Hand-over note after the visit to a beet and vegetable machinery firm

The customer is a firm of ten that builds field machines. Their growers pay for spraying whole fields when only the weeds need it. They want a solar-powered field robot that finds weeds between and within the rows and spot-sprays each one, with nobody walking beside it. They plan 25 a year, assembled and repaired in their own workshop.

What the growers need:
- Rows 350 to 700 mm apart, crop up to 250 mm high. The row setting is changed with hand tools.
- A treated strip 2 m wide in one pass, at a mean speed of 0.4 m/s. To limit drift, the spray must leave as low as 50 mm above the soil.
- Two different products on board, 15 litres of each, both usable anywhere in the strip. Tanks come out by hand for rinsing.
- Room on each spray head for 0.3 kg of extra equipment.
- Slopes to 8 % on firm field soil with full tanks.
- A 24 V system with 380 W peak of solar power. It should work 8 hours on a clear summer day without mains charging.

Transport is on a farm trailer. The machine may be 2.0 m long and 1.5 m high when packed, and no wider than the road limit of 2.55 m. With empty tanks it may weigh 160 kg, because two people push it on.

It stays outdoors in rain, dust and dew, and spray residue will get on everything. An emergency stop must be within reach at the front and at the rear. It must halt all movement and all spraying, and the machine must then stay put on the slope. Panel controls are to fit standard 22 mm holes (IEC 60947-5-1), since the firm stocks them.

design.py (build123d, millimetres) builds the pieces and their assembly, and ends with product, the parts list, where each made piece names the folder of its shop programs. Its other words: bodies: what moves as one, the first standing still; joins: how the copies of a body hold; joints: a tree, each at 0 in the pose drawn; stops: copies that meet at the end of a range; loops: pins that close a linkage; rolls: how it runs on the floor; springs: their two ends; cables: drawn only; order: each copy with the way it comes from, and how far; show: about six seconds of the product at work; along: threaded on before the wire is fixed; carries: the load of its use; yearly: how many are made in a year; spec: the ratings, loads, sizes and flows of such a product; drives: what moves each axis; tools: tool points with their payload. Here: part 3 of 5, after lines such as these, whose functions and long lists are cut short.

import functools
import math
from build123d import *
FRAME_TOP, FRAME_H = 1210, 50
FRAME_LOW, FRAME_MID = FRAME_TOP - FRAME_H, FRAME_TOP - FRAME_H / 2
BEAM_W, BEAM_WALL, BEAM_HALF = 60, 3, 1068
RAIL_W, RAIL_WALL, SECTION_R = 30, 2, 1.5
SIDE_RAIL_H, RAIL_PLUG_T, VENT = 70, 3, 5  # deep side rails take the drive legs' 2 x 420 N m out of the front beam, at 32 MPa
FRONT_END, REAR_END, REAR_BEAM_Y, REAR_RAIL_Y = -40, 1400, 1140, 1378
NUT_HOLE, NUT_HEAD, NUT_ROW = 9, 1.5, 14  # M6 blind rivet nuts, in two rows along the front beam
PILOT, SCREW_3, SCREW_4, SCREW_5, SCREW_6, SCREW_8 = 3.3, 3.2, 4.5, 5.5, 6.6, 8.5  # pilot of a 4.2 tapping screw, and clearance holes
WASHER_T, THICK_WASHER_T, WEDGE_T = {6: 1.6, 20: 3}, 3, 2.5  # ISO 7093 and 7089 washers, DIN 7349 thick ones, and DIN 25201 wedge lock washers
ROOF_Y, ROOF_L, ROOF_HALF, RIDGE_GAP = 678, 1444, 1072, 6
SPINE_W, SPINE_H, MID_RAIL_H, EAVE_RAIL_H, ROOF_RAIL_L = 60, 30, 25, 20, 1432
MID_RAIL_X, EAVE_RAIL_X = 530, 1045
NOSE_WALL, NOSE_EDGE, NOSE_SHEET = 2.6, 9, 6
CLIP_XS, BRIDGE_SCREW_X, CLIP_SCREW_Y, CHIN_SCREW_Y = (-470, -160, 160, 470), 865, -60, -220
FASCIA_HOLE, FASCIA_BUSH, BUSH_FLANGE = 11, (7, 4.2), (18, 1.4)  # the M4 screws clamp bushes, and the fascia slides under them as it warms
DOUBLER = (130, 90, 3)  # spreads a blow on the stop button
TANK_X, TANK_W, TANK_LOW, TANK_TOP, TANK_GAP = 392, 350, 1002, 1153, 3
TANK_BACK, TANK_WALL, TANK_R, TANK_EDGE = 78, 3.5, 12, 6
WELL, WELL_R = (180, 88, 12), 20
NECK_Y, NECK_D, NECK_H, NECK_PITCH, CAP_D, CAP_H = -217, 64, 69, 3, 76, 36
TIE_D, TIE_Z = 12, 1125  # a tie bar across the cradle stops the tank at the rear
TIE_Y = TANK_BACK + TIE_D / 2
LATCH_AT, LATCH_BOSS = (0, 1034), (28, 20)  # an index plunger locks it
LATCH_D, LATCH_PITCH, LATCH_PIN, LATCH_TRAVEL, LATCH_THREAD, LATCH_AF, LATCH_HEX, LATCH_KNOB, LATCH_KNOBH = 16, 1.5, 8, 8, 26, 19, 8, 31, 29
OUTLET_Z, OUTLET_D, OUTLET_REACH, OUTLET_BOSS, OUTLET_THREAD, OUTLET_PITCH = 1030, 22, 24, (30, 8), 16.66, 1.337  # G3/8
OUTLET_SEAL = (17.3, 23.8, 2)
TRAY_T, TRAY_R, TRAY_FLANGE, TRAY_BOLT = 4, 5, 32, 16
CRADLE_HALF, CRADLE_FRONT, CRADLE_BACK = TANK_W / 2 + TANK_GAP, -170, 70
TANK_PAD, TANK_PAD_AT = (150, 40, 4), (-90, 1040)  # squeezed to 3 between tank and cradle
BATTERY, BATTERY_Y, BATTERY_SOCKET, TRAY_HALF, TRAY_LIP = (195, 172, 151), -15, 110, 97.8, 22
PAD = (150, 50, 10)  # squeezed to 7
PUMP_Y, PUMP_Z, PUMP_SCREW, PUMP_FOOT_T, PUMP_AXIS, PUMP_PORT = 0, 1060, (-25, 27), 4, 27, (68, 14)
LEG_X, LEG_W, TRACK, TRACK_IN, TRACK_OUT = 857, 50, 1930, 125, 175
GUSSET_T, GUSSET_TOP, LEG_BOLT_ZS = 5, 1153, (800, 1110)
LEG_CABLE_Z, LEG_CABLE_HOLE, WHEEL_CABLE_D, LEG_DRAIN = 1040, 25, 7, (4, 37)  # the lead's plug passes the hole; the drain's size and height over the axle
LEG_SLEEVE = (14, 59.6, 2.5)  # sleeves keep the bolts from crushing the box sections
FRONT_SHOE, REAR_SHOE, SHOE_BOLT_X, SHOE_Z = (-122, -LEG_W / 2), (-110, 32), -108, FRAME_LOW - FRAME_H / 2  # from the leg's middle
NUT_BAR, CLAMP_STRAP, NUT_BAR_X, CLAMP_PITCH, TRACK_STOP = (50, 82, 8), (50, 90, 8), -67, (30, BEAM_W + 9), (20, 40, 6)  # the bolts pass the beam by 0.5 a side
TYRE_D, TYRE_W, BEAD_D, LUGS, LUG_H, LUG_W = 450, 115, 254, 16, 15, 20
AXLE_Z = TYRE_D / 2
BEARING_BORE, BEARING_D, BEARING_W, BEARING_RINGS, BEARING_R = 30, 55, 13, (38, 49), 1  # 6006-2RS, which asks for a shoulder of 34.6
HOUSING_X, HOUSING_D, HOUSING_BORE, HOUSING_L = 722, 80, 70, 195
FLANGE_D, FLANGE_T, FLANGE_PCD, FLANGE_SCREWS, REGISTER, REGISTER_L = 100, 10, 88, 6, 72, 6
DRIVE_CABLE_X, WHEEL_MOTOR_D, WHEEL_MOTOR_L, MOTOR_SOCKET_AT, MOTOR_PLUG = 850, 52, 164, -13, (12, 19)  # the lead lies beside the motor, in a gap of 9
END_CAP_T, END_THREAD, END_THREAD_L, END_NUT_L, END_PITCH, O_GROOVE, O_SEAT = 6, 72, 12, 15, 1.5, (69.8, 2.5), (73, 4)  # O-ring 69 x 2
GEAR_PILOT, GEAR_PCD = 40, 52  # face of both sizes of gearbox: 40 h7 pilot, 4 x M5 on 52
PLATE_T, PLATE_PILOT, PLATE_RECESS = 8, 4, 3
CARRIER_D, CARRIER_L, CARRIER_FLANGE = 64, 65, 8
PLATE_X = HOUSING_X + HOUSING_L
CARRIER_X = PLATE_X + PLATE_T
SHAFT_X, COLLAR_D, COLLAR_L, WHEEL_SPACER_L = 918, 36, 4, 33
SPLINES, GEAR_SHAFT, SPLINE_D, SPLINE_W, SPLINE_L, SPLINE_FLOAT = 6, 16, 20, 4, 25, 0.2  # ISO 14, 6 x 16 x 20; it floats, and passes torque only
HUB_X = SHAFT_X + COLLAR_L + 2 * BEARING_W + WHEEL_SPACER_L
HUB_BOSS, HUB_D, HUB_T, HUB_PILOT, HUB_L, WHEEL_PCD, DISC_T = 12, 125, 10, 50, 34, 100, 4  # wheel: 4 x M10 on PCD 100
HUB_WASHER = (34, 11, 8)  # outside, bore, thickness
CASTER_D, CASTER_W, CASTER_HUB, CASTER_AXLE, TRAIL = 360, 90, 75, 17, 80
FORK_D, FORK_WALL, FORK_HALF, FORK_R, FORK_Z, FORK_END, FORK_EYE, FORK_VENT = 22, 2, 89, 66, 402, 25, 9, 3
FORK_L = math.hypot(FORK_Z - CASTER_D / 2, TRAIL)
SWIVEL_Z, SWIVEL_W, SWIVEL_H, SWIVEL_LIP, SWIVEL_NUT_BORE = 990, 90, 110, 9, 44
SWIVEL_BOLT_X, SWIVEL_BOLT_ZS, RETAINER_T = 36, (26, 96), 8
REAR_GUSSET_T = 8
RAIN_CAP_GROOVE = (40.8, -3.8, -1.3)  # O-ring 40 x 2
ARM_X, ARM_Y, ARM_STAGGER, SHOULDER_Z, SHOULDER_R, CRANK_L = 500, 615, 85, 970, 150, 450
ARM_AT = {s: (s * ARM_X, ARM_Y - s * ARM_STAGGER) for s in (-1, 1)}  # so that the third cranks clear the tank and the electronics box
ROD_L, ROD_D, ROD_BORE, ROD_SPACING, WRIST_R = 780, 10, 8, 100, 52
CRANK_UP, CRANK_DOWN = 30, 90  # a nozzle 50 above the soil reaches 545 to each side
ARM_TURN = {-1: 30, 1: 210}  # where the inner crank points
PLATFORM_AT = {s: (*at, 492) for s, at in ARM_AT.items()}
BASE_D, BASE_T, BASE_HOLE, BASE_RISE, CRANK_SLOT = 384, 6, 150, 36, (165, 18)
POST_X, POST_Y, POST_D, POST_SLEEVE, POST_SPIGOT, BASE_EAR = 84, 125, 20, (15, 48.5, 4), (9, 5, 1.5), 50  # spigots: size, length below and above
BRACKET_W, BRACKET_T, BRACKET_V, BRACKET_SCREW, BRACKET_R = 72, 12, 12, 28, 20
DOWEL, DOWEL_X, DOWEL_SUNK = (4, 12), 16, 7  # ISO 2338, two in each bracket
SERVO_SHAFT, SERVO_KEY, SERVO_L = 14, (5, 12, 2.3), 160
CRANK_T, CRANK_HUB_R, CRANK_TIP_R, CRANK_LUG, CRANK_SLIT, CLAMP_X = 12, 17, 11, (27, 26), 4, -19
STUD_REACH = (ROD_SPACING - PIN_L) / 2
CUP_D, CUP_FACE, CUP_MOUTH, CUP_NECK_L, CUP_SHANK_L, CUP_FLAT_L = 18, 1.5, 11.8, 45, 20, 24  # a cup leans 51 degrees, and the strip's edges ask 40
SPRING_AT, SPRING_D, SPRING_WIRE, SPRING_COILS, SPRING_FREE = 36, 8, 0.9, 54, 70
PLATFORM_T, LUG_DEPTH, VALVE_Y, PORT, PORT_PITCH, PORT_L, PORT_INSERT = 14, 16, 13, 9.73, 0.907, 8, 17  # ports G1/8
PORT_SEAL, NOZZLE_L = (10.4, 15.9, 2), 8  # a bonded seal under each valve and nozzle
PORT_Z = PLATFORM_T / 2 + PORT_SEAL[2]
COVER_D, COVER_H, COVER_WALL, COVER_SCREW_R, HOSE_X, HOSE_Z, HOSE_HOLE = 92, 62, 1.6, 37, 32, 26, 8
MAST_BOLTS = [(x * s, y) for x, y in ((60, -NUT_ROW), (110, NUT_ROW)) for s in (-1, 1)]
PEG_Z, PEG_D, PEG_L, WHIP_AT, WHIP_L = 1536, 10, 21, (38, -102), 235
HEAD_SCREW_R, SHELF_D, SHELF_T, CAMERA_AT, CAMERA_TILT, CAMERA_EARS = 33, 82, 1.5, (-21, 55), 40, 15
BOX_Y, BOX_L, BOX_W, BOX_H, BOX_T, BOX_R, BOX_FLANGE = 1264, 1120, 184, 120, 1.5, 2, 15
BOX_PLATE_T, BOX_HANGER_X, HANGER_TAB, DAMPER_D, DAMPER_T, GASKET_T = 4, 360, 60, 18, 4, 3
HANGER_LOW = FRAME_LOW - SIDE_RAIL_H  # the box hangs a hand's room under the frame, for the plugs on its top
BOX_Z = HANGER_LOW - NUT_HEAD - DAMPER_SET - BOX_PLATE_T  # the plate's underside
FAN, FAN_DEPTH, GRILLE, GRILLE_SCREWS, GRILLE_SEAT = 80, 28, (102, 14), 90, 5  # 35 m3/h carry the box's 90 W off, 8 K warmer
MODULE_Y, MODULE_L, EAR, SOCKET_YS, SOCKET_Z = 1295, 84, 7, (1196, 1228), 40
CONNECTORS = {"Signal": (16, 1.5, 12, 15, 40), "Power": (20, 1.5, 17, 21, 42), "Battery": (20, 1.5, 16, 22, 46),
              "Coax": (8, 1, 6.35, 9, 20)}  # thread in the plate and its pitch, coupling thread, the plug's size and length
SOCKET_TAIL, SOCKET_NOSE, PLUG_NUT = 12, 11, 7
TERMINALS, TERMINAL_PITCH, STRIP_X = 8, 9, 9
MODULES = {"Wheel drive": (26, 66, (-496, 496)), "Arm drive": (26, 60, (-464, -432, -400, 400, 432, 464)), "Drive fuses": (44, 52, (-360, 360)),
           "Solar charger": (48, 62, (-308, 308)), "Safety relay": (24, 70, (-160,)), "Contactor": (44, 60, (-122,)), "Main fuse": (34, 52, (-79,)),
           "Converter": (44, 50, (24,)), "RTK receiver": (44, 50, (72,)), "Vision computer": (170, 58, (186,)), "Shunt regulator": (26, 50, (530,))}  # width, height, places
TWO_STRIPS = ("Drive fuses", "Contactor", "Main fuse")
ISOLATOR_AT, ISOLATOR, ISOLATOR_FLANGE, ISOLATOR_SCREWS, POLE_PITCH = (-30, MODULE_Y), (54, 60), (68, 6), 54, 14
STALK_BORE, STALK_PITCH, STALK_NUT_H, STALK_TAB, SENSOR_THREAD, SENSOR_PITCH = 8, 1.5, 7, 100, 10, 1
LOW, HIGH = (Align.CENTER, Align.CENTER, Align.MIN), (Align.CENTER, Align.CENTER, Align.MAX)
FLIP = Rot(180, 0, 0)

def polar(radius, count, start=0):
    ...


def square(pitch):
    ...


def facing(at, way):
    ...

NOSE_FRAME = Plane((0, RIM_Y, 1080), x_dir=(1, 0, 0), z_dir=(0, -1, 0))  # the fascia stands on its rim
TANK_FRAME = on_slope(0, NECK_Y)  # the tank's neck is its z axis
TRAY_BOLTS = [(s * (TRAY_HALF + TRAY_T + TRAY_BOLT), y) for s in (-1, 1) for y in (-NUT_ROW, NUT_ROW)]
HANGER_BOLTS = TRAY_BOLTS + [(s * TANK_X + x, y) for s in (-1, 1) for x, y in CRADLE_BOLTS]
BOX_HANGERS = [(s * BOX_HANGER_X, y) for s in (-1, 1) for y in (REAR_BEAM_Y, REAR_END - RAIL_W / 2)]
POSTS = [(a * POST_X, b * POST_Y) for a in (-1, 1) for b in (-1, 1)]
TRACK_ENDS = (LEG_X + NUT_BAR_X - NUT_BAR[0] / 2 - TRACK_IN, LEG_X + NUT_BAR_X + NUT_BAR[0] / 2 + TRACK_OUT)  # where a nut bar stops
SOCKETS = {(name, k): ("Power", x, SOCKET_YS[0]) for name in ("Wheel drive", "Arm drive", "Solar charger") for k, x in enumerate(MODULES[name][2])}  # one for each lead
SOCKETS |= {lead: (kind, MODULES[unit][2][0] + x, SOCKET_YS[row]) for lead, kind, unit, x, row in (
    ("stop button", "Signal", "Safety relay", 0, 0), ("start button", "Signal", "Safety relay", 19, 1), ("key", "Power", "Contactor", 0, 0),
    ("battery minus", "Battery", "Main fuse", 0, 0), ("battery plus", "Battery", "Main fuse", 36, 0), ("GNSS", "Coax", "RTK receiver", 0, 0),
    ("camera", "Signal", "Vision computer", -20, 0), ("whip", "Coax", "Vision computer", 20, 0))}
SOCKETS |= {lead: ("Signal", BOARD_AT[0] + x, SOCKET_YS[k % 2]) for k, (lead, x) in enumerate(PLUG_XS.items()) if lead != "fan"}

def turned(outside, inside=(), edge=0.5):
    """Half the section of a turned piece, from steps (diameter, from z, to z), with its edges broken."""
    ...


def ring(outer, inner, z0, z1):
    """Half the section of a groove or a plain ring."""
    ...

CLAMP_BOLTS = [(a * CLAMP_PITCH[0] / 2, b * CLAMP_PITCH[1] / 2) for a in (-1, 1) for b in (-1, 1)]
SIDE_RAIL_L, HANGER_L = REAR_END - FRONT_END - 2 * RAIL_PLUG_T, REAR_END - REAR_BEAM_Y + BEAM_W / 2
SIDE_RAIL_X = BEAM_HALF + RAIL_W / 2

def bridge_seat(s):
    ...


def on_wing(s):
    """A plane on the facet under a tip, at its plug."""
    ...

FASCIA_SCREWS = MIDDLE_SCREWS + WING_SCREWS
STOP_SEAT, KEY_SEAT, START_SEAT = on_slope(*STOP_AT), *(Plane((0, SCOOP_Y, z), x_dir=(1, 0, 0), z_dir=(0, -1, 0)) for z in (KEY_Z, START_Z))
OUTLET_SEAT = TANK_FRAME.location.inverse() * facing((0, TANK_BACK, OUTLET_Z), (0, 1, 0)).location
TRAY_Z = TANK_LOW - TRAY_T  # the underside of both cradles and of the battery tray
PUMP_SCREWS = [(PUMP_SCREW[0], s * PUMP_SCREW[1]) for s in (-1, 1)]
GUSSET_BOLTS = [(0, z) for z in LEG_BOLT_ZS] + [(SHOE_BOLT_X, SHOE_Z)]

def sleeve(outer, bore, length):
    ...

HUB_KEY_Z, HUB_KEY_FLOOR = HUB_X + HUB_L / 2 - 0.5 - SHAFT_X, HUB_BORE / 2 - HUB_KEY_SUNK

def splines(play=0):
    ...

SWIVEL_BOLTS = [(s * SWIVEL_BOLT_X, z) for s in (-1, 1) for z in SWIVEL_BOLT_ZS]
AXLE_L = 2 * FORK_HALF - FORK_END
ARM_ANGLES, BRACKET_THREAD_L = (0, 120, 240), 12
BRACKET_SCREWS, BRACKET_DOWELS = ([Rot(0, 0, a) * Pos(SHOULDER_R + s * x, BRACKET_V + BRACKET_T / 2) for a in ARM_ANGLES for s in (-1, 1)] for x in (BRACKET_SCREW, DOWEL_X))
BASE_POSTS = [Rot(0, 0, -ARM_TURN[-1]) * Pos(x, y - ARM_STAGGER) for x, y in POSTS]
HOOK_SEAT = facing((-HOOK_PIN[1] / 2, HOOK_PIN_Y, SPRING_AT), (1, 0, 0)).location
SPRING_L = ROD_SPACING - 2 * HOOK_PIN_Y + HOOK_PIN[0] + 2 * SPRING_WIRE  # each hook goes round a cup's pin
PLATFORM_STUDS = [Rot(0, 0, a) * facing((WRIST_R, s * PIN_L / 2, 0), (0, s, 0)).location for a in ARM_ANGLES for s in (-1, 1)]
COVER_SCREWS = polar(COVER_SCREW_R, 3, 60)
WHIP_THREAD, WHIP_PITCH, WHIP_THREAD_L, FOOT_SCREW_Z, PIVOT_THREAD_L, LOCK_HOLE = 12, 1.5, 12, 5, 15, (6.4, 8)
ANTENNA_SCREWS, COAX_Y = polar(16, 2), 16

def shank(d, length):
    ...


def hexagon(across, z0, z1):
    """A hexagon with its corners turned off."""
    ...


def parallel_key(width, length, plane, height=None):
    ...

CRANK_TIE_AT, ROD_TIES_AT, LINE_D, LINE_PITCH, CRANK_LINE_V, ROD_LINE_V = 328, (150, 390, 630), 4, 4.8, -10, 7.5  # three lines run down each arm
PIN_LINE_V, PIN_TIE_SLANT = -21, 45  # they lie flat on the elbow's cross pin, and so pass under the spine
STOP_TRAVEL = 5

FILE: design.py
def make_tank_cap():
    """Vented. Its seal lies on z = 0."""
    with BuildPart() as cap:
        with Locations((0, 0, 5)):
            Cylinder(CAP_D / 2, CAP_H, align=HIGH)
        fillet(cap.edges().group_by(Axis.Z)[-1], 4)
        with PolarLocations(CAP_D / 2 + 1, 24):
            Cylinder(2.5, CAP_H, align=HIGH, mode=Mode.SUBTRACT)
        Cylinder(NECK_D / 2, CAP_H, align=HIGH, mode=Mode.SUBTRACT)
        Hole(0.5)
    return cap.part


def make_outlet_boss():
    """Its flange lies on z = 0."""
    with BuildPart() as boss:
        revolve(turned([(OUTLET_BOSS[0], 0, OUTLET_BOSS[1]), (OUTLET_D - 0.2, -TANK_WALL, 0)], [(OUTLET_THREAD, -TANK_WALL, OUTLET_BOSS[1])]), Axis.Z)
    return boss.part


def make_tank_outlet():
    """It screws out with its strainer and pick-up hose, which drains the tank. Its seal lies on z = 0; the coupling outside shuts when the hose is pulled."""
    with BuildPart() as outlet:
        revolve(turned([(OUTLET_THREAD, -10, 0), (12, -OUTLET_REACH, 14)]), Axis.Z)
        add(hexagon(22, 0, 5))
        Hole(6.1 / 2)
    return outlet.part


def make_battery():
    with BuildPart() as battery:
        Box(*BATTERY, align=LOW)
        fillet(battery.edges(), 6)
        with Locations(*[facing((SOCKETS[f"battery {pole}"][1], BATTERY[1] / 2, BATTERY_SOCKET), (0, 1, 0)) for pole in ("plus", "minus")]):  # its keyed sockets
            Cylinder(11, 8, align=LOW)
            Cylinder(5, 8, align=LOW, mode=Mode.SUBTRACT)
    return battery.part


def make_pump():
    """Diaphragm pump with its regulator, on a rubber-mounted foot. x points to its ports, z away from the wall."""
    with BuildPart() as pump:
        with BuildSketch():
            with Locations((PUMP_SCREW[0], 0)):
                RectangleRounded(30, 2 * PUMP_SCREW[1] + 12, 5)
            with Locations(*PUMP_SCREWS):
                Circle(SCREW_4 / 2, mode=Mode.SUBTRACT)
        extrude(amount=PUMP_FOOT_T)
        with Locations((PUMP_SCREW[0], 0)):
            Box(24, 20, PUMP_AXIS, align=LOW)
        with BuildSketch(Plane.YZ.offset(-60)):
            with Locations((0, PUMP_AXIS)):
                Circle(19)
        extrude(amount=80)
        with BuildSketch(Plane.YZ.offset(20)):
            with Locations((0, PUMP_AXIS)):
                RectangleRounded(46, 46, 8)
        extrude(amount=36)
        for k, hose in ((-1, LINE_D), (0, 6), (1, LINE_D)):  # the inlet, between two outlets
            with Locations(facing((PUMP_PORT[0], k * PUMP_PORT[1], PUMP_AXIS), (1, 0, 0))):
                Cylinder(5.5, 14, align=HIGH)
                Hole(hose / 2 + 0.05, 8)
    return pump.part


def gearbox_face(shaft):
    with BuildPart() as face:
        Cylinder(GEAR_PILOT / 2 - 0.01, 3, align=LOW)
        Cylinder(shaft / 2 + 2, 3, align=LOW, mode=Mode.SUBTRACT)
    return face.part


WHEEL_MOTOR_X = PLATE_X - PLATE_PILOT
MOTOR_SOCKET = Pos(MOTOR_SOCKET_AT, 0, -WHEEL_MOTOR_L - PLUG_NUT - 0.5) * FLIP


def make_wheel_motor_case():
    """Gearbox, motor, and brake with encoder, behind the face at z = 0. Its socket is on the rear face, under the end cap."""
    with BuildPart() as case:
        revolve(turned([(62, -62, 0), (WHEEL_MOTOR_D, -142, -62), (46, -WHEEL_MOTOR_L, -142)], [(GEAR_SHAFT + 4, -20, 0)], 1), Axis.Z)
        add(gearbox_face(GEAR_SHAFT))
        with PolarLocations(GEAR_PCD / 2, 4, 45):
            Hole(5 / 2, 10)
        with Locations(MOTOR_SOCKET):
            Cylinder(CONNECTORS["Power"][2] / 2, SOCKET_NOSE, align=HIGH)
            with Locations((0, CONNECTORS["Power"][2] / 4)):  # the keyway
                Box(1.4, 1.4, 4, align=HIGH, mode=Mode.SUBTRACT)
    return case.part


def make_wheel_motor_shaft():
    end = SHAFT_X + SPLINE_L - 1 - WHEEL_MOTOR_X
    with BuildPart() as shaft:
        extrude(splines(SPLINE_FLOAT), end)
        revolve(turned([(SPLINE_D - SPLINE_FLOAT, 0, end)]), Axis.Z, mode=Mode.INTERSECT)
        revolve(turned([(GEAR_SHAFT + 3.9, -19.9, 3.5), (GEAR_SHAFT - SPLINE_FLOAT, 0, end + 1)]), Axis.Z)
    return shaft.part


def make_arm_motor_case():
    with BuildPart() as case:
        revolve(turned([(60, -58, 0), (50, -SERVO_L + 14, -58), (16, -SERVO_L, -58)], [(SERVO_SHAFT + 4, -20, 0)], 1), Axis.Z)
        with BuildSketch(Plane.XY.offset(-58)):
            Rectangle(57, 57)
            Circle(34, mode=Mode.INTERSECT)
        extrude(amount=-54)
        add(gearbox_face(SERVO_SHAFT))
        with PolarLocations(GEAR_PCD / 2, 4, 45):
            Hole(5 / 2, 10)
    return case.part


SERVO_FACE = BRACKET_V + BRACKET_T  # from the crank's middle


def make_arm_motor_shaft():
    with BuildPart() as shaft:
        revolve(turned([(SERVO_SHAFT + 3.9, -19.9, SERVO_FACE - CRANK_T / 2), (SERVO_SHAFT - 0.02, 0, SERVO_FACE + CRANK_T / 2 + 1)], edge=0.3), Axis.Z)
        add(parallel_key(SERVO_KEY[0] - 0.02, SERVO_KEY[1], Plane((SERVO_SHAFT / 2 - 3, 0, SERVO_FACE), x_dir=(0, 0, 1), z_dir=(1, 0, 0))))
    return shaft.part


RIM_HALF, RIM_LIP, RIM_T = 44, 140, 3
LUG_LEAN, LUG_CROWN = 0.8, [(0, -20), (0, 20), (4, 38), (13, 50), (28, 55.5)]  # drop under the tread, and place across it
DISC_Z = HUB_X + HUB_BOSS + HUB_T - TRACK / 2


def tyre_section(outer, bead, width, corner, lip, inset=0):
    """lip: the radius of the rim's flanges, and half the room between them."""
    with BuildSketch(Plane.XZ) as section:
        with Locations(((outer + bead - 13) / 2, 0)):
            RectangleRounded(outer - bead + 13 - 2 * inset, width - 2 * inset, corner - inset)
        with GridLocations(0, 2 * (lip[1] - inset) + width, 1, 2):
            Rectangle(2 * (lip[0] + inset), width, mode=Mode.SUBTRACT)
        if not inset:
            Rectangle(2 * bead, 2 * width, mode=Mode.SUBTRACT)
    return section.sketch


def make_drive_tyre():
    """4.00-10 with tractor lugs."""
    crown, lip = TYRE_D / 2 - LUG_H, (RIM_LIP, RIM_HALF)
    with BuildPart(mode=Mode.PRIVATE) as lug:
        with BuildSketch(Plane.YZ.offset(crown - 44)):
            Polygon(*[(LUG_LEAN * z + k * LUG_W / 2 - 20, z) for k, z in ((-1, -5), (1, -5), (1, 60), (-1, 60))], align=None)
        extrude(amount=70)
        with BuildSketch(Plane.XZ):
            Polygon((RIM_LIP, -20), *[(TYRE_D / 2 - drop, z) for drop, z in LUG_CROWN], (RIM_LIP, LUG_CROWN[-1][1]), align=None)
        revolve(axis=Axis.Z, mode=Mode.INTERSECT)
    with BuildPart() as tyre:
        revolve(tyre_section(crown, BEAD_D / 2, TYRE_W, 44, lip), Axis.Z)
        pair = lug.part, mirror(lug.part, Plane.XY, mode=Mode.PRIVATE)
        add([pair[k % 2].transformed((0, 0, 180 * (k + 0.5) / LUGS)) for k in range(2 * LUGS)])
        revolve(tyre_section(crown, BEAD_D / 2, TYRE_W, 44, lip, 6), Axis.Z, mode=Mode.SUBTRACT)
    return tyre.part


def make_drive_rim():
    seat = BEAD_D / 2
    with BuildPart() as rim:
        revolve(ring(BEAD_D, BEAD_D - 2 * RIM_T, -RIM_HALF, RIM_HALF), Axis.Z)
        for z in (RIM_HALF, -RIM_HALF - RIM_T):
            revolve(ring(2 * RIM_LIP, BEAD_D - 2 * RIM_T, z, z + RIM_T), Axis.Z)
        with BuildSketch(Plane.XZ):
            Polygon((HUB_PILOT / 2, DISC_Z), (72, DISC_Z), (105, 18), (seat - 1, 18), (seat - 1, 21), (106, 21), (73, DISC_Z + DISC_T), (HUB_PILOT / 2, DISC_Z + DISC_T), align=None)
        revolve(axis=Axis.Z)
        with PolarLocations(WHEEL_PCD / 2, 4, 45):
            Hole(11 / 2)
        with Locations(facing((seat - 1, 0, 30), (-1, 0, 0.5))):  # its valve
            Cylinder(3.5, 26, align=LOW)
        revolve(ring(BEAD_D + 20, BEAD_D, -RIM_HALF, RIM_HALF), Axis.Z, mode=Mode.SUBTRACT)
    return rim.part


CASTER_BEAD, CASTER_RIM_HALF = 101, 32


def make_caster_tyre():
    lip = (CASTER_BEAD + 10, CASTER_RIM_HALF)
    with BuildPart() as tyre:
        revolve(tyre_section(CASTER_D / 2, CASTER_BEAD, CASTER_W, 40, lip), Axis.Z)
        revolve(tyre_section(CASTER_D / 2, CASTER_BEAD, CASTER_W, 40, lip, 6), Axis.Z, mode=Mode.SUBTRACT)
        for z, depth in ((-24, 6), (-9, 3), (9, 3), (24, 6)):  # its ribs
            revolve(ring(CASTER_D, CASTER_D - 2 * depth, z - 2, z + 2), Axis.Z, mode=Mode.SUBTRACT)
    return tyre.part


def make_caster_rim():
    lip, hub = CASTER_RIM_HALF + 3, CASTER_HUB / 2 - 1
    with BuildPart() as rim:
        revolve(turned([(2 * CASTER_BEAD, -lip, lip), (2 * CASTER_BEAD + 20, -lip, -CASTER_RIM_HALF), (2 * CASTER_BEAD + 20, CASTER_RIM_HALF, lip)],
                       [(2 * CASTER_BEAD - 6, -lip, -2), (2 * CASTER_BEAD - 6, 2, lip)]), Axis.Z)
        revolve(turned([(48, -hub, hub)]), Axis.Z)
        with PolarLocations(60, 6):
            Box(76, 3, 40)
        Hole(24.1 / 2)
    return rim.part


def make_caster_bearings():
    return sleeve(24, CASTER_AXLE, CASTER_HUB)


def make_rod_tube():
    with BuildPart() as tube:
        revolve(ring(ROD_D, ROD_BORE, CUP_NECK_L, ROD_L - CUP_NECK_L), Axis.Z)
    return tube.part


VALVE_INLET = 16  # from its axis


def make_spray_valve():
    """2/2 solenoid valve with a swivelling push-in inlet; its G1/8 outlet points to -z."""
    z = HOSE_Z - PORT_Z
    with BuildPart() as valve:
        add(shank(PORT, PORT_L))
        add(hexagon(14, 0, 6))
        revolve(turned([(16, 6, 26), (20, 26, 54)]), Axis.Z)
        with Locations(facing((0, 0, z), (1, 0, 0))):
            Cylinder(4.5, VALVE_INLET, align=LOW)
            Cylinder(4.1 / 2, VALVE_INLET, align=LOW, mode=Mode.SUBTRACT)
        with Locations((0, 0, z)):
            Hole(1.5, z + PORT_L)
    return valve.part


def make_port_insert():
    """G1/8 right through. Its knurl is drawn plain"""
    return sleeve(PORT_INSERT, PORT, PLATFORM_T)


def make_nozzle():
    """With its anti-drip check valve."""
    with BuildPart() as nozzle:
        add(shank(PORT, PORT_L))
        add(hexagon(14, 0, 4))
        Cone(4.5, 2.5, NOZZLE_L, align=LOW)
        with Locations((0, 0, NOZZLE_L - 0.6)):
            Cylinder(1.5, NOZZLE_L + PORT_L, align=HIGH, mode=Mode.SUBTRACT)
        Hole(0.5)  # the orifice
    return nozzle.part


def make_camera():
    """Its flange lies on z = 0, and its sealed lens looks along -z."""
    with BuildPart() as camera:
        Box(2 * CAMERA_EARS + 7, 20, 1.5, align=LOW)
        Box(22, 20, 16, align=LOW)
        revolve(turned([(16, -18, 0)], [(11, -18, -16.5)]), Axis.Z)
        with GridLocations(2 * CAMERA_EARS, 0, 2, 1):
            Hole(3.2 / 2)
    return camera.part


def make_gnss_antenna():
    with BuildPart() as antenna:
        Cylinder(25, 18, align=LOW)
        fillet(antenna.edges().group_by(Axis.Z)[-1], 8)
        with Locations(*ANTENNA_SCREWS):
            Cylinder(3 / 2, 6, align=LOW, mode=Mode.SUBTRACT)
    return antenna.part


def make_compass():
    with BuildPart() as compass:
        Box(16, 16, 5, align=LOW)
    return compass.part

def make_whip_antenna():
    with BuildPart() as whip:
        add(shank(WHIP_THREAD, 8))
        revolve(turned([(16, 0, 4), (10, 0, 16), (6, 16, WHIP_L)]), Axis.Z)
    return whip.part


def make_ground_sensor():
    with BuildPart() as sensor:
        add(shank(SENSOR_THREAD, 8))
        revolve(turned([(34, 0, 14)], [(24, 13, 14)], 0.6), Axis.Z)
    return sensor.part


def make_module(name):
    """A cased unit with two ears, a socket in front and terminal strips on top."""
    width, height, xs = MODULES[name]
    with BuildPart() as module:
        Box(width, MODULE_L, height, align=LOW)
        fillet(module.edges().filter_by(Axis.Y), 2)
        with BuildSketch():
            RectangleRounded(16, MODULE_L + 4 * EAR, 4)
            with GridLocations(0, MODULE_L + 2 * EAR, 1, 2):
                Circle(SCREW_4 / 2, mode=Mode.SUBTRACT)
        extrude(amount=2)
        with Locations(*[(x, 0, height) for x in ((-STRIP_X, STRIP_X) if name in TWO_STRIPS else (0,))]):
            Box(12, MODULE_L - 8, 8, align=LOW)
            with GridLocations(0, TERMINAL_PITCH, 1, TERMINALS):
                Cylinder(4, 8, align=LOW, mode=Mode.SUBTRACT)
        sockets = [0]
        if name == "Vision computer":
            sockets = [xs[0] - SOCKETS[lead][1] for lead in ("camera", "whip")]
            with Locations(*[(s * x, 0, height) for s in (-1, 1) for x in range(16, 80, 10)]):  # cooling fins
                Box(5, MODULE_L, 16, mode=Mode.SUBTRACT)
        with Locations(*[facing((x, -MODULE_L / 2, SOCKET_Z), (0, -1, 0)) for x in sockets]):
            Cylinder(7, 2, align=LOW)
            Cylinder(5, 2, align=LOW, mode=Mode.SUBTRACT)
    return module.part


def make_isolator_body():
    """Its flange lies on z = 0. Three poles have their terminals underneath."""
    bottom = -BOX_PLATE_T - ISOLATOR[1]
    with BuildPart() as body:
        with BuildSketch():
            RectangleRounded(ISOLATOR_FLANGE[0], ISOLATOR_FLANGE[0], 6)
            with Locations(*square(ISOLATOR_SCREWS)):
                Circle(SCREW_4 / 2, mode=Mode.SUBTRACT)
        extrude(amount=ISOLATOR_FLANGE[1])
        add(shank(ISOLATOR[0], -bottom))
        Cylinder(12.1 / 2, 24, mode=Mode.SUBTRACT)
        with Locations((0, 0, bottom)), GridLocations(POLE_PITCH, 2 * POLE_PITCH, 3, 2):
            Cylinder(4, 6, align=LOW, mode=Mode.SUBTRACT)
    return body.part


def make_isolator_knob():
    top = ISOLATOR_FLANGE[1]
    with BuildPart() as knob:
        with Locations((0, 0, top)):
            Box(12, 46, 24, align=LOW)
        fillet(knob.edges().filter_by(Axis.Z), 4)
        revolve(turned([(12, -12, top), (50, top, top + 6)]), Axis.Z)
        with Locations(facing((0, 14, top + 15), (1, 0, 0))):  # for a padlock
            Hole(7 / 2)
    return knob.part


def make_filter_vent(fan):
    """A louvred hood on z = 0, with or without a fan behind it. The filter mat and the fan's blades are not drawn"""
    size, rise = GRILLE
    depth = FAN_DEPTH if fan else 2 * BOX_T
    with BuildPart() as vent:
        with BuildSketch():
            RectangleRounded(size, size, 5)
        extrude(amount=rise)
        with BuildSketch():
            RectangleRounded(FAN, FAN, 5)
        extrude(amount=-depth)
        with Locations((0, 0, rise - 2)):
            Cylinder(FAN / 2 - 2, rise + depth, align=HIGH, mode=Mode.SUBTRACT)
            with GridLocations(0, 9, 1, 8):
                Box(FAN - 8, 5, 8, rotation=(35, 0, 0), mode=Mode.SUBTRACT)
        with Locations(*[(x, y, rise) for x, y in square(GRILLE_SCREWS)]):
            CounterBoreHole(SCREW_4 / 2, 4.5, rise - GRILLE_SEAT)
        if fan:
            with Locations((0, 0, -depth)):
                Cylinder(35 / 2, depth - 4, align=LOW)
                with PolarLocations(0, 2, angular_range=180):
                    Box(FAN - 2, 5, 3, align=LOW)
    return vent.part


# ---------------------------------------------------------------- where each copy goes, in the order of assembly

PLACES, BODIES, JOINS, JOINTS, STOPS, LOOPS, SPRINGS, DRIVES, WHEELS, TOOLS, CABLES = {}, {"frame": []}, [], [], [], [], [], [], [], [], []
SIDES = {-1: "left", 1: "right"}  # as seen from the front
X, Y, Z = Vector(1, 0, 0), Vector(0, 1, 0), Vector(0, 0, 1)


def place(piece, at, body="frame"):
    """Sets one more copy of a piece on a body, and gives its name."""
    PLACES.setdefault(piece, []).append(at.location if isinstance(at, Plane) else at)
    name = f"{piece}-{len(PLACES[piece])}"
    BODIES.setdefault(body, []).append(name)
    return name


def spot(frame, *local):
    return (frame * Pos(*local)).position


def way(frame, *local):
    return spot(frame, *local) - frame.position


def put(names, source=Z, travel=20):
    return {"put": [names] if isinstance(names, str) else list(names), "from": list(source), "travel": travel}


def fit(piece, seats, travel, body="frame"):
    """Places a screw or the like on each seat, and gives the steps that bring them in along their axes."""
    steps = {}
    for seat in seats:
        seat = seat.location if isinstance(seat, Plane) else seat
        source = way(seat, Z)
        steps.setdefault(tuple(round(v, 4) for v in source), put([], source, travel))["put"].append(place(piece, seat, body))
    return list(steps.values())


def stretch_on(o_ring):
    return {"put": [o_ring], "in_place": "opened"}  # it is stretched over the spigot


def group(name, steps, source, travel):
    return [{"group": name, "steps": steps}, put("@" + name, source, travel)]


def join(kind, first, *others):
    JOINS.extend([first, other, kind] for other in others)


def joint(name, kind, on, moves, at, axis, **more):
    JOINTS.append({"name": name, "type": kind, "on": on, "moves": moves, "at": list(at), "axis": list(axis), **more})


def bearing(at, inner_body, outer_body, shaft):
    rings = place("Bearing inner ring", at, inner_body), place("Bearing outer ring", at, outer_body)
    join("press", shaft, rings[0])
    return rings


def through_bolts(spots, body, plate, length):
    """M8 bolts from the front through both gussets, with their nuts."""
    half = BEAM_W / 2 + plate
    return fit(f"Screw M8x{length}", [facing(p - Y * half, -Y) for p in spots], length + 5, body) + fit("Nut M8", [facing(p + Y * half, Y) for p in spots], 15, body)


def rivet_nuts(seats, tube):
    steps = fit("Rivet nut", seats, 16)
    join("crimp", tube, *[name for step in steps for name in step["put"]])  # set with the rivet nut tool
    return steps


def roof_frame():
    along_y, side_z = Rot(0, 0, 90), FRAME_TOP - SIDE_RAIL_H / 2
    left, right = (place("Side rail", Pos(s * SIDE_RAIL_X, FRONT_END + RAIL_PLUG_T, side_z) * along_y) for s in SIDES)
    front, back = place("Front beam", Pos(0, 0, FRAME_MID)), place("Rear beam", Pos(0, REAR_BEAM_Y, FRAME_MID))
    rear = place("Rear rail", Pos(0, REAR_RAIL_Y, FRAME_MID))
    across = [front, back, rear] + [place("Arm rail", Pos(0, ARM_Y + s * POST_Y, FRAME_MID)) for s in SIDES]
    rails = [place(piece, Pos(x, ROOF_Y, FRAME_TOP + h / 2) * along_y) for piece, h, xs in (
        ("Spine", SPINE_H, [0]), ("Middle rail", MID_RAIL_H, [-MID_RAIL_X, MID_RAIL_X]), ("Eave rail", EAVE_RAIL_H, [-EAVE_RAIL_X, EAVE_RAIL_X])) for x in xs]
    clips = [place("Fascia clip", Pos(x, 0, FRAME_TOP)) for x in CLIP_XS] + [place("Fascia bridge", bridge_seat(s)) for s in SIDES]
    stops = [place("Track stop", Pos(s * (x + k * TRACK_STOP[0] / 2), REAR_BEAM_Y, FRAME_TOP)) for s in SIDES for k, x in zip(SIDES, TRACK_ENDS)]
    hangers = [place("Box hanger", Pos(s * BOX_HANGER_X, REAR_END - HANGER_L, FRAME_LOW - SIDE_RAIL_H / 2) * along_y) for s in SIDES]
    for rail in (left, right, *rails):
        join("weld", rail, *across)  # TIG fillets
    join("weld", front, *clips)
    join("weld", back, *stops, *hangers)
    join("weld", rear, *hangers)
    steps = [{"put": [left]}, put(across, X), put(right, X), put(rails + clips + stops), put(hangers, -Z),
             *rivet_nuts([facing((x, y, FRAME_LOW), -Z) for x, y in HANGER_BOLTS] + [Pos(x, y, FRAME_TOP) for x, y in MAST_BOLTS], front)]
    for s, hanger, rail in zip(SIDES, hangers, (left, right)):
        plugs = fit("Rail plug", [Plane((s * SIDE_RAIL_X, y - k * RAIL_PLUG_T, side_z), x_dir=X, z_dir=Y * k) for k, y in zip(SIDES, (FRONT_END, REAR_END))], 20)
        join("press", rail, *[step["put"][0] for step in plugs])
        steps += rivet_nuts([facing((x, y, HANGER_LOW), -Z) for x, y in BOX_HANGERS if x * s > 0], hanger) + plugs
    return steps


def gussets(piece, s, y, body, plate):
    """The pair that embraces a shoe: the front one, then the rear one."""
    seats = [Plane((s * LEG_X, y + k * (BEAM_W + plate) / 2, FRAME_MID), x_dir=X * s, z_dir=-Y * s).offset(-plate / 2) for k in (-1, 1)]
    return [place(piece, seat, body) for seat in seats]


def leg_top(s, y):
    """x points outboard from the leg's middle, at the height of its shoe."""
    return Pos(s * LEG_X, y, SHOE_Z) * Rot(0, 0, 90 - 90 * s)


def track_setting(name, s, y, body, beam, stops):
    top, under = (leg_top(s, y) * Pos(NUT_BAR_X, 0, z) for z in (FRAME_TOP - SHOE_Z, -FRAME_H / 2 - CLAMP_STRAP[2]))
    bar, seats = place("Nut bar", top, body), [under * Pos(*at) * FLIP for at in CLAMP_BOLTS]
    joint(name, "slide", "frame", body, (s * (LEG_X + NUT_BAR_X), y, FRAME_MID), X * s, range=[-TRACK_IN, TRACK_OUT], holds_by=[bar, beam])
    STOPS.extend({"joint": name, "at": at, "between": [bar, stop]} for at, stop in zip((-TRACK_IN, TRACK_OUT), stops))
    return [put(bar), {"put": [place("Clamp strap", under, body)], "path": [[0, 0, -3], [0, 90, 0]]}, *fit("Wedge washer", seats, 5, body),
            *fit("Screw M8x120", [seat * Pos(0, 0, WEDGE_T) for seat in seats], 122, body)]


def front_leg(s):
    side, out = SIDES[s], X * s
    body, wheel = f"{side} front leg", f"{side} drive wheel"
    axle = lambda x: Plane((s * x, 0, AXLE_Z), x_dir=Z, z_dir=out).location
    around = lambda x, radius, count, start=0: [axle(x) * Pos(*p) for p in polar(radius, count, start)]
    leg_frame = Pos(s * LEG_X, 0, AXLE_Z) * Rot(0, 0, 90 - 90 * s)
    housing, leg = place("Drive housing", axle(HOUSING_X), body), place("Front leg", leg_frame, body)
    top = place("Front shoe", leg_top(s, 0), body)
    join("weld", leg, housing, top)  # the shoe's seam is dressed flush

    plate, case = place("Motor plate", axle(PLATE_X), body), place("Wheel motor case", axle(WHEEL_MOTOR_X), body)
    output = place("Wheel motor shaft", axle(WHEEL_MOTOR_X), wheel)
    motor = [{"put": [case, output]}, put(plate, out, 40), *fit("Countersunk screw M5x16", around(CARRIER_X - PLATE_RECESS - 0.1, GEAR_PCD / 2, 4, 45), 20, body)]

    shaft, first = place("Wheel shaft", axle(SHAFT_X), wheel), SHAFT_X + COLLAR_L
    spindle = [{"put": [shaft]}, put(bearing(axle(first), wheel, body, shaft), out, 100), put(place("Wheel spacer", axle(first + BEARING_W), wheel), out, 85),
               put(place("Backing ring", axle(first + BEARING_W), body), out, 85), put(bearing(axle(HUB_X - BEARING_W), wheel, body, shaft), out, 55)]
    key = place("Hub key", axle(SHAFT_X) * Plane((HUB_KEY_FLOOR, 0, HUB_KEY_Z), x_dir=Z, z_dir=X).location, wheel)
    carrier, seal = place("Bearing carrier", axle(CARRIER_X), body), place("Shaft seal", axle(CARRIER_X + CARRIER_L) * FLIP, body)
    spindle += [put(key, Z, 10), put(carrier, out, 100), put(seal, out, 40)]
    join("press", carrier, seal)

    cap = [{"put": [place("End cap", axle(HOUSING_X), body)]}, stretch_on(place("O-ring", axle(HOUSING_X + O_GROOVE[1] / 2), body))]
    hub_end, plates = HUB_X + HUB_L, gussets("Front gusset", s, 0, body, GUSSET_T)
    bolts = [Vector(s * (LEG_X + x), 0, z) for x, z in GUSSET_BOLTS]
    # The lead is drawn up the empty leg first; the motor slides in beside it, and is plugged in through the housing's inner end.
    steps = [{"put": [housing]}, put(leg), put(top, -out), *fit("Grommet", [leg_frame * facing((-LEG_W / 2, 0, LEG_CABLE_Z - AXLE_Z), -X).location], 8, body),
             *group(f"{side} wheel motor", motor, out, 190), *group(f"{side} spindle", spindle, out, 35),
             *fit("Screw M6x25", around(CARRIER_X + CARRIER_FLANGE, FLANGE_PCD / 2, FLANGE_SCREWS), 30, body),
             put(place("Wheel hub", axle(HUB_X), wheel), out, 40), *fit("Hub washer", [axle(hub_end)], 5, wheel),
             *fit("Wedge washer M10", [axle(hub_end + HUB_WASHER[2])], 5, wheel), *fit("Bolt M10x25", [axle(hub_end + HUB_WASHER[2] + WEDGE_T)], 29, wheel),
             *fit("Motor plug", [axle(WHEEL_MOTOR_X) * MOTOR_SOCKET], 30, body),
             *group(f"{side} end cap", cap, -out, 15), *fit("Leg sleeve", [facing(p - Y * LEG_SLEEVE[1] / 2, Y) for p in bolts], 65, body),
             put(plates[0], -Y), put(plates[1], Y), *through_bolts(bolts, body, GUSSET_T, 80)]
    steps = group(body, steps, -Z, 60) + track_setting(f"{side} front track", s, 0, body, "Front beam-1", [f"Fascia bridge-{(s > 0) + 1}"] * 2)

    tyre = place("Drive tyre", Plane((s * TRACK / 2, 0, AXLE_Z), x_dir=Z, z_dir=X), wheel)
    steps += [put([place("Drive rim", axle(TRACK / 2), wheel), tyre], out, 110), *fit("Bolt M10x16", around(TRACK / 2 + DISC_Z + DISC_T, WHEEL_PCD / 2, 4, 45), 20, wheel)]
    joint(wheel, "hinge", body, wheel, (s * TRACK / 2, 0, AXLE_Z), X)
    DRIVES.append({"joint": wheel, "by": [case, output], "rated": 40, "peak": 80, "speed": 180, "brake": True})  # 0.5 N m at 3000 rpm, 100:1, 80%
    WHEELS.append([wheel, tyre])
    return steps


def caster(s):
    side = SIDES[s]
    body, fork_body, wheel = f"{side} rear carriage", f"{side} caster fork", f"{side} caster wheel"
    level = lambda z: Pos(s * TRACK / 2, REAR_BEAM_Y, z)
    hub = Pos(s * TRACK / 2, REAR_BEAM_Y + TRAIL, CASTER_D / 2)
    lean = Rot(math.degrees(math.asin(TRAIL / FORK_L)), 0, 0)
    axle = lambda x: hub * facing((x, 0, 0), X).location
    fork, leg, stem = place("Caster fork", level(FORK_Z) * lean, fork_body), place("Caster leg", level(FORK_Z), fork_body), place("Caster stem", level(SWIVEL_Z), fork_body)
    ends = [place("Fork end", hub * lean * Pos(k * FORK_HALF, 0, 0), fork_body) for k in SIDES]
    join("weld", fork, leg, *ends)
    join("weld", leg, stem)

    retainer, seal = place("Seal retainer", level(SWIVEL_Z - RETAINER_T), body), place("Shaft seal", level(SWIVEL_Z - RETAINER_T), body)  # its lip also damps shimmy
    housing, cap = place("Swivel housing", level(SWIVEL_Z), body), place("Rain cap", level(SWIVEL_Z + SWIVEL_H), body)
    join("press", retainer, seal)
    cap_ring = place("Cap O-ring", level(SWIVEL_Z + SWIVEL_H + sum(RAIN_CAP_GROOVE[1:]) / 2), body)
    join("press", cap_ring, housing, cap)  # squeezed by a fifth, it holds the cap
    top, plates = SWIVEL_Z + SWIVEL_H - SWIVEL_LIP, gussets("Rear gusset", s, REAR_BEAM_Y, body, REAR_GUSSET_T)
    carriage = place("Rear shoe", leg_top(s, REAR_BEAM_Y), body)
    join("weld", carriage, *plates)
    tyre = place("Caster tyre", axle(0), wheel)
    running = [{"put": [place("Caster rim", axle(0), wheel), tyre, place("Caster bearings", axle(-CASTER_HUB / 2), fork_body)]}, put(place("Caster axle", axle(-AXLE_L / 2), fork_body), X, 125),
               put(place("Axle spacer", axle(-AXLE_L / 2), fork_body), -X, 45), put(place("Axle spacer", axle(CASTER_HUB / 2), fork_body), X, 45)]
    steps = [{"put": [fork]}, put(ends, way(lean, -Z)), put(leg), put(stem, Z, 30), *group(f"{side} swivel seal", [{"put": [retainer]}, put(seal, -Z, 10)], Z, 145),
             put(bearing(level(SWIVEL_Z), fork_body, body, stem), Z, 135), put(place("Stem spacer", level(SWIVEL_Z + BEARING_W), fork_body), Z, 120),
             put(place("Bearing spacer", level(SWIVEL_Z + BEARING_W), body), Z, 120),
             put(bearing(level(top - BEARING_W), fork_body, body, stem), Z, 45), put(housing, Z, 135),
             *fit("Screw M6x20", [level(SWIVEL_Z - RETAINER_T) * Pos(k * SWIVEL_BOLT_X, 0, 0) * FLIP for k in SIDES], 25, body),
             *fit("Washer M20", [level(top)], 35, fork_body), *fit("Nut M20", [level(top + WASHER_T[20])], 30, fork_body),
             *group(f"{side} rain cap", [{"put": [cap]}, stretch_on(cap_ring)], Z, 30),
             *group(f"{side} rear bracket", [{"put": [carriage]}, put(plates[0], -Y), put(plates[1], Y)], X * -s, 110),
             *through_bolts([spot(level(SWIVEL_Z + z), x, 0, 0) for x, z in SWIVEL_BOLTS], body, REAR_GUSSET_T, 90), *group(f"{side} rear wheel", running, way(lean, -Z), 60),
             *fit("Button screw M8x40", [hub * facing((k * (FORK_HALF + FORK_END / 2), 0, 0), X * k).location for k in SIDES], 45, fork_body)]
    steps = group(body, steps, -Z, 60) + track_setting(f"{side} rear track", s, REAR_BEAM_Y, body, "Rear beam-1", [f"Track stop-{s + k}" for k in (2, 3)])
    joint(f"{side} swivel", "hinge", body, fork_body, level(SWIVEL_Z + SWIVEL_H / 2).position, Z)
    joint(wheel, "hinge", fork_body, wheel, hub.position, X)
    WHEELS.append([wheel, tyre])
    return steps


def shoulder_frame(s, k):
    """x points outward along the level crank, y along the shoulder's axis."""
    return Pos(*ARM_AT[s], SHOULDER_Z) * Rot(0, 0, ARM_TURN[s] + ARM_ANGLES[k]) * Pos(SHOULDER_R, 0, 0)


def crank_drop(s, k, platform):
    """How far below level a crank stands when the platform is there."""
    wrist = spot(shoulder_frame(s, k).inverse(), platform) + X * WRIST_R
    reach = math.hypot(wrist.X, wrist.Z)
    return math.degrees(math.atan2(-wrist.Z, wrist.X) - math.acos((wrist.length ** 2 + CRANK_L ** 2 - ROD_L ** 2) / (2 * CRANK_L * reach)))


def crank_frame(s, k):
    return shoulder_frame(s, k) * Rot(0, crank_drop(s, k, PLATFORM_AT[s]), 0)


def platform_frame(s):
    return Pos(PLATFORM_AT[s]) * Rot(0, 0, ARM_TURN[s])


def rod_ends(s, k, v):
    """The elbow's and the wrist's centre, on one side of a pair."""
    return spot(crank_frame(s, k), CRANK_L, v * ROD_SPACING / 2, 0), spot(platform_frame(s) * Rot(0, 0, ARM_ANGLES[k]), WRIST_R, v * ROD_SPACING / 2, 0)


def spray_head(s):
    body, frame = f"{SIDES[s]} platform", platform_frame(s)
    platform = place("Platform", frame, body)
    TOOLS.append({"on": platform, "at": list(spot(frame, 0, 0, -PORT_Z - NOZZLE_L)), "payload_kg": 0.3})  # beyond its valves and nozzles
    inserts = fit("Port insert", [frame * Pos(0, k * VALVE_Y, -PLATFORM_T / 2) for k in SIDES], 16, body)
    join("press", platform, *inserts[0]["put"])  # knurled
    cover = [{"put": [place("Valve cover", frame * Pos(0, 0, PLATFORM_T / 2), body)]},
             *fit("Hose grommet", [frame * Pos(HOSE_X, k * VALVE_Y, PLATFORM_T / 2 + COVER_H) for k in (-1, 0, 1)], 8, body)]
    return [{"put": [platform]}, *inserts, *fit("Ball stud", [frame * seat * Pos(0, 0, STUD_REACH) for seat in PLATFORM_STUDS], 12, body),
            *fit("Port seal", [frame * turn * Pos(0, k * VALVE_Y, PLATFORM_T / 2) for turn in (Pos(), FLIP) for k in SIDES], 5, body),
            *fit("Spray valve", [frame * Pos(0, k * VALVE_Y, PORT_Z) for k in SIDES], 10, body),
            *fit("Nozzle", [frame * Pos(0, k * VALVE_Y, -PORT_Z) * FLIP for k in SIDES], 10, body),
            *group(f"{SIDES[s]} valve cover", cover, Z, 65),
            *fit("Tapping screw 2.9x25", [frame * Pos(x, y, -PLATFORM_T / 2) * FLIP for x, y in COVER_SCREWS], 28, body)]


def elbow_frame(s):
    """On the inner cross pin, where the lines cross it; x is level when the crank is right up."""
    return crank_frame(s, 0) * Pos(CRANK_L, PIN_LINE_V, 0) * Rot(0, CRANK_UP, 0)


def tie_lines(s, crank, pin, tube):
    """Ties hold the hoses and the valves' lead to the inner crank, its cross pin and one of its rods."""
    (elbow, wrist), across = rod_ends(s, 0, -1), way(shoulder_frame(s, 0), Y)
    up = (elbow - wrist).normalized()
    on_crank = place("Crank tie", crank_frame(s, 0) * Plane((CRANK_TIE_AT, 0, 0), x_dir=-Y, z_dir=X).location, f"{SIDES[s]} crank 1")
    on_pin = place("Pin tie", elbow_frame(s) * Rot(0, 0, PIN_TIE_SLANT) * Plane.ZX.location, f"{SIDES[s]} crank 1")
    on_rod = [place("Rod tie", Plane(elbow - up * back, x_dir=across - up * across.dot(up), z_dir=up), f"{SIDES[s]} rod 1") for back in ROD_TIES_AT]
    join("tie", crank, on_crank)
    join("tie", pin, on_pin)
    join("tie", tube, *on_rod)
    return {"put": [on_crank, on_pin, *on_rod], "in_place": "tied"}


def delta_arm(s):
    side = SIDES[s]
    base = Pos(*ARM_AT[s], SHOULDER_Z + BASE_RISE) * Rot(0, 0, ARM_TURN[s])
    bench = [{"put": [place("Arm base", base)]}, *fit("Arm post", [base * p * Pos(0, 0, BASE_T) for p in BASE_POSTS], 10),
             *fit("Thick washer M6", [base * p * FLIP for p in BASE_POSTS], 5), *fit("Screw M6x20", [base * p * FLIP * Pos(0, 0, THICK_WASHER_T) for p in BASE_POSTS], 24)]
    rods, cranks, tubes, inward = [], [], [], Rot(90, 0, 0)  # z from the motor toward the crank
    for k in range(len(ARM_ANGLES)):
        name, shoulder, crank = f"{side} crank {k + 1}", shoulder_frame(s, k), crank_frame(s, k)
        face, axis = shoulder * Pos(0, SERVO_FACE, 0) * inward, way(shoulder, Y)
        case, output = place("Arm motor case", face), place("Arm motor shaft", crank * Pos(0, SERVO_FACE, 0) * inward, name)
        arm, pin = place("Crank", crank * inward, name), place("Cross pin", crank * Pos(CRANK_L, 0, 0) * inward, name)
        join("press", arm, pin)  # against its collar, with retaining compound
        cranks.append((arm, pin))
        lever = [{"put": [arm]}, put(pin, -axis, 45), *fit("Ball stud", [facing(rod_ends(s, k, v)[0], axis * v) for v in SIDES], 12, name)]
        bracket, dowels = place("Motor bracket", face), fit("Dowel", [base * p * Pos(0, 0, -DOWEL_SUNK) for p in BRACKET_DOWELS[2 * k:2 * k + 2]], 10)
        join("press", bracket, *dowels[0]["put"])
        unit = [{"put": [case, output]}, put(bracket, -axis, 35), *dowels,
                *fit("Screw M5x20", [face * Pos(x, y, BRACKET_T) for x, y in polar(GEAR_PCD / 2, 4, 45)], 25),
                *group(name, lever, -axis, 16), *fit("Screw M5x25", [crank * Pos(CLAMP_X, 0, CRANK_LUG[1] / 2)], 28, name)]
        bench += group(f"{side} shoulder unit {k + 1}", unit, -Z, 20) + fit("Screw M5x16", [base * p * Pos(0, 0, BASE_T) for p in BRACKET_SCREWS[2 * k:2 * k + 2]], 20)
        drop = crank_drop(s, k, PLATFORM_AT[s])
        joint(f"{side} shoulder {k + 1}", "hinge", "frame", name, shoulder.position, axis, range=[round(-CRANK_UP - drop, 1), round(CRANK_DOWN - drop, 1)])
        DRIVES.append({"joint": f"{side} shoulder {k + 1}", "by": [case, output], "rated": 7, "peak": 20, "speed": 300, "brake": True})  # 0.32 N m, 25:1, 90%
        hooks = []
        for v in SIDES:
            number = 2 * k + (v > 0) + 1
            rod, (elbow, wrist) = f"{side} rod {number}", rod_ends(s, k, v)
            up = (elbow - wrist).normalized()
            mouth = (axis * -v + up * (v * axis.dot(up))).normalized()
            tube = place("Rod tube", facing(wrist, up), rod)
            cups = [place("Ball cup", Plane(at, x_dir=mouth.cross(along), z_dir=along), rod) for at, along in ((elbow, -up), (wrist, up))]
            join("glue", tube, *cups)  # epoxy, in a length jig
            tubes.append(tube)
            pins = fit("Hook pin", [at * HOOK_SEAT for at in PLACES["Ball cup"][-2:]], 12, rod)
            for cup, step in zip(cups, pins):
                join("press", cup, *step["put"])
            rods += group(rod, [{"put": [tube]}, put(cups[0], up, 25), put(cups[1], -up, 25), *pins], -mouth, 12)
            joint(f"{side} elbow {number}", "ball", name, rod, elbow, axis)
            if number == 1:
                joint(f"{side} wrist", "ball", rod, f"{side} platform", wrist, axis)
            else:
                LOOPS.append({"type": "ball", "between": [rod, f"{side} platform"], "at": list(wrist), "axis": list(axis)})
            hooks.append([[rod, at + axis * (v * (SPRING_L - ROD_SPACING) / 2)] for at in (elbow - up * SPRING_AT, wrist + up * SPRING_AT)])
        for first, second in zip(*hooks):
            spring = place("Rod spring", Plane(first[1], x_dir=axis.cross(up), z_dir=axis), first[0])
            SPRINGS.append({"copy": spring, "from": [first[0], list(first[1])], "to": [second[0], list(second[1])]})
            rods.append(put(spring, axis.cross(up), 10))
    seats = [Pos(s * ARM_X + x, ARM_Y + y, FRAME_LOW + RAIL_WALL) for x, y in POSTS]
    return [*group(f"{side} arm base", bench, -Z, 30), *fit("Post sleeve", seats, 52), *fit("Screw M6x65", [seat * Pos(0, 0, POST_SLEEVE[1]) for seat in seats], 70),
            *group(f"{side} spray head", spray_head(s), -Z, 20), *rods, tie_lines(s, *cranks[0], tubes[0])]


def stop_button(where, seat, wall):
    body, head = place("Stop button body", seat), place("Stop button head", seat, f"{where} stop head")
    joint(f"{where} stop button", "slide", "frame", f"{where} stop head", seat.origin, -seat.z_dir, range=[0, STOP_TRAVEL])
    return [put([body, head], seat.z_dir, 50), *fit("Control nut", [seat.location * Pos(0, 0, -wall) * FLIP], 45)]


def control(name, cap, seat, kind, travel):
    joint(name.lower(), kind, "frame", name.lower(), seat.origin, -seat.z_dir, range=[0, travel])
    return [put([place(f"{name} body", seat), place(f"{name} {cap}", seat, name.lower())], seat.z_dir, 50), *fit("Control nut", [seat.location * Pos(0, 0, -NOSE_WALL) * FLIP], 45)]


def with_washers(screw, d, seats, travel):
    return fit(f"Large washer M{d}", seats, 5) + fit(screw, [seat.offset(WASHER_T[d]) for seat in seats], travel)


def pump_frame(s):
    return Plane((s * (TRAY_HALF + TRAY_T), PUMP_Y, PUMP_Z), x_dir=Y, z_dir=X * s).location


def nose():
    tray, battery = place("Battery tray", Pos(0, 0, TRAY_Z)), place("Battery", Pos(0, BATTERY_Y, TANK_LOW))
    pad, latches = place("Battery pad", Pos(0, 0, FRAME_LOW - PAD[2])), {}
    hold_downs = [place("Tank top pad", Pos(s * TANK_X, 0, FRAME_LOW - PAD[2])) for s in SIDES]  # the tank's round rear edge runs in under it
    join("glue", "Front beam-1", pad, *hold_downs)  # self-adhesive
    hang = lambda bolts: with_washers("Screw M6x25", 6, [facing((x, y, FRAME_LOW - NUT_HEAD - TRAY_T), -Z) for x, y in bolts], 28)
    steps = [put([pad, *hold_downs], -Z)] + group("battery", [{"put": [tray]}, put(battery, Z, 165)], -Z, 20) + hang(TRAY_BOLTS)
    for s in SIDES:
        steps += fit("Pump", [pump_frame(s)], 10) + fit("Button screw M4x8", [pump_frame(s) * Pos(x, y, PUMP_FOOT_T) for x, y in PUMP_SCREWS], 10)
    for s in SIDES:
        cradle = place("Tank cradle", Pos(s * TANK_X, 0, TRAY_Z))
        pads = fit("Tank pad", [Plane((s * TANK_X + k * CRADLE_HALF, *TANK_PAD_AT), x_dir=Y, z_dir=X * -k) for k in SIDES], 10)
        join("glue", cradle, *[step["put"][0] for step in pads])  # self-adhesive
        wall, name = facing((s * (TANK_X + CRADLE_HALF + TRAY_T), *LATCH_AT), X * s), f"{SIDES[s]} tank latch"
        boss, seat = place("Latch boss", wall), wall.offset(LATCH_BOSS[1])
        join("weld", cradle, boss)
        latches[s] = put([place("Tank latch body", seat), place("Tank latch plunger", seat, name)], X * s, 30)
        joint(name, "slide", "frame", name, seat.origin, X * s, range=[0, LATCH_TRAVEL])
        bar = place("Tie bar", facing((s * TANK_X - CRADLE_HALF, TIE_Y, TIE_Z), X))
        screws = fit("Screw M6x16", [facing((s * TANK_X + k * (CRADLE_HALF + TRAY_T), TIE_Y, TIE_Z), X * k) for k in SIDES], 18)
        steps += group(f"{SIDES[s]} cradle", [{"put": [cradle]}, put(boss, X * s), *pads, put(bar, Y), *screws], -Z, 20)
    steps += hang(HANGER_BOLTS[len(TRAY_BOLTS):])
    shell, doubler = place("Fascia", NOSE_FRAME), place("Stop doubler", STOP_SEAT.offset(-NOSE_WALL - DOUBLER[2]))
    join("glue", shell, doubler)  # polyurethane
    fascia = [{"put": [shell]}, put(doubler, -STOP_SEAT.z_dir, 10), *stop_button("front", STOP_SEAT, NOSE_WALL + DOUBLER[2]),
              *control("Key switch", "barrel", KEY_SEAT, "hinge", 90), *control("Start button", "cap", START_SEAT, "slide", 1), *fit("Wing plug", [on_wing(s) for s in SIDES], 8)]
    steps += group("fascia", fascia, -Y, 230) + fit("Fascia bush", FASCIA_SCREWS, 6) + fit("Button screw M4x8", [seat.offset(BUSH_FLANGE[1]) for seat in FASCIA_SCREWS], 10)
    for s in SIDES:
        frame = Pos(s * TANK_X, 0, 0) * TANK_FRAME.location
        tank, neck, boss = place("Tank", frame), place("Filler neck", frame * Pos(0, 0, -WELL[2])), place("Outlet boss", frame * OUTLET_SEAT)
        join("weld", tank, neck, boss)  # spin-welded
        seal = frame * OUTLET_SEAT * Pos(0, 0, OUTLET_BOSS[1])
        fittings = fit("Outlet seal", [seal], 5) + fit("Tank outlet", [seal * Pos(0, 0, OUTLET_SEAL[2])], 30) + fit("Tank cap", [frame * Pos(0, 0, NECK_H - WELL[2])], 35)
        steps += group(f"{SIDES[s]} tank", [{"put": [tank]}, put(neck, way(frame, Z), 25), put(boss, Y, 20), *fittings], -Y, 400) + [latches[s]]
    return steps


def under_plate(x, y, drop=0):
    """z points down from the electronics plate."""
    return Pos(x, y, BOX_Z - drop) * Rot(0, 180, 0)


def connectors(half, z, travel):
    return [put([place(f"{kind} {half}", Pos(x, y, z)) for kind, x, y in SOCKETS.values()], Z, travel)]
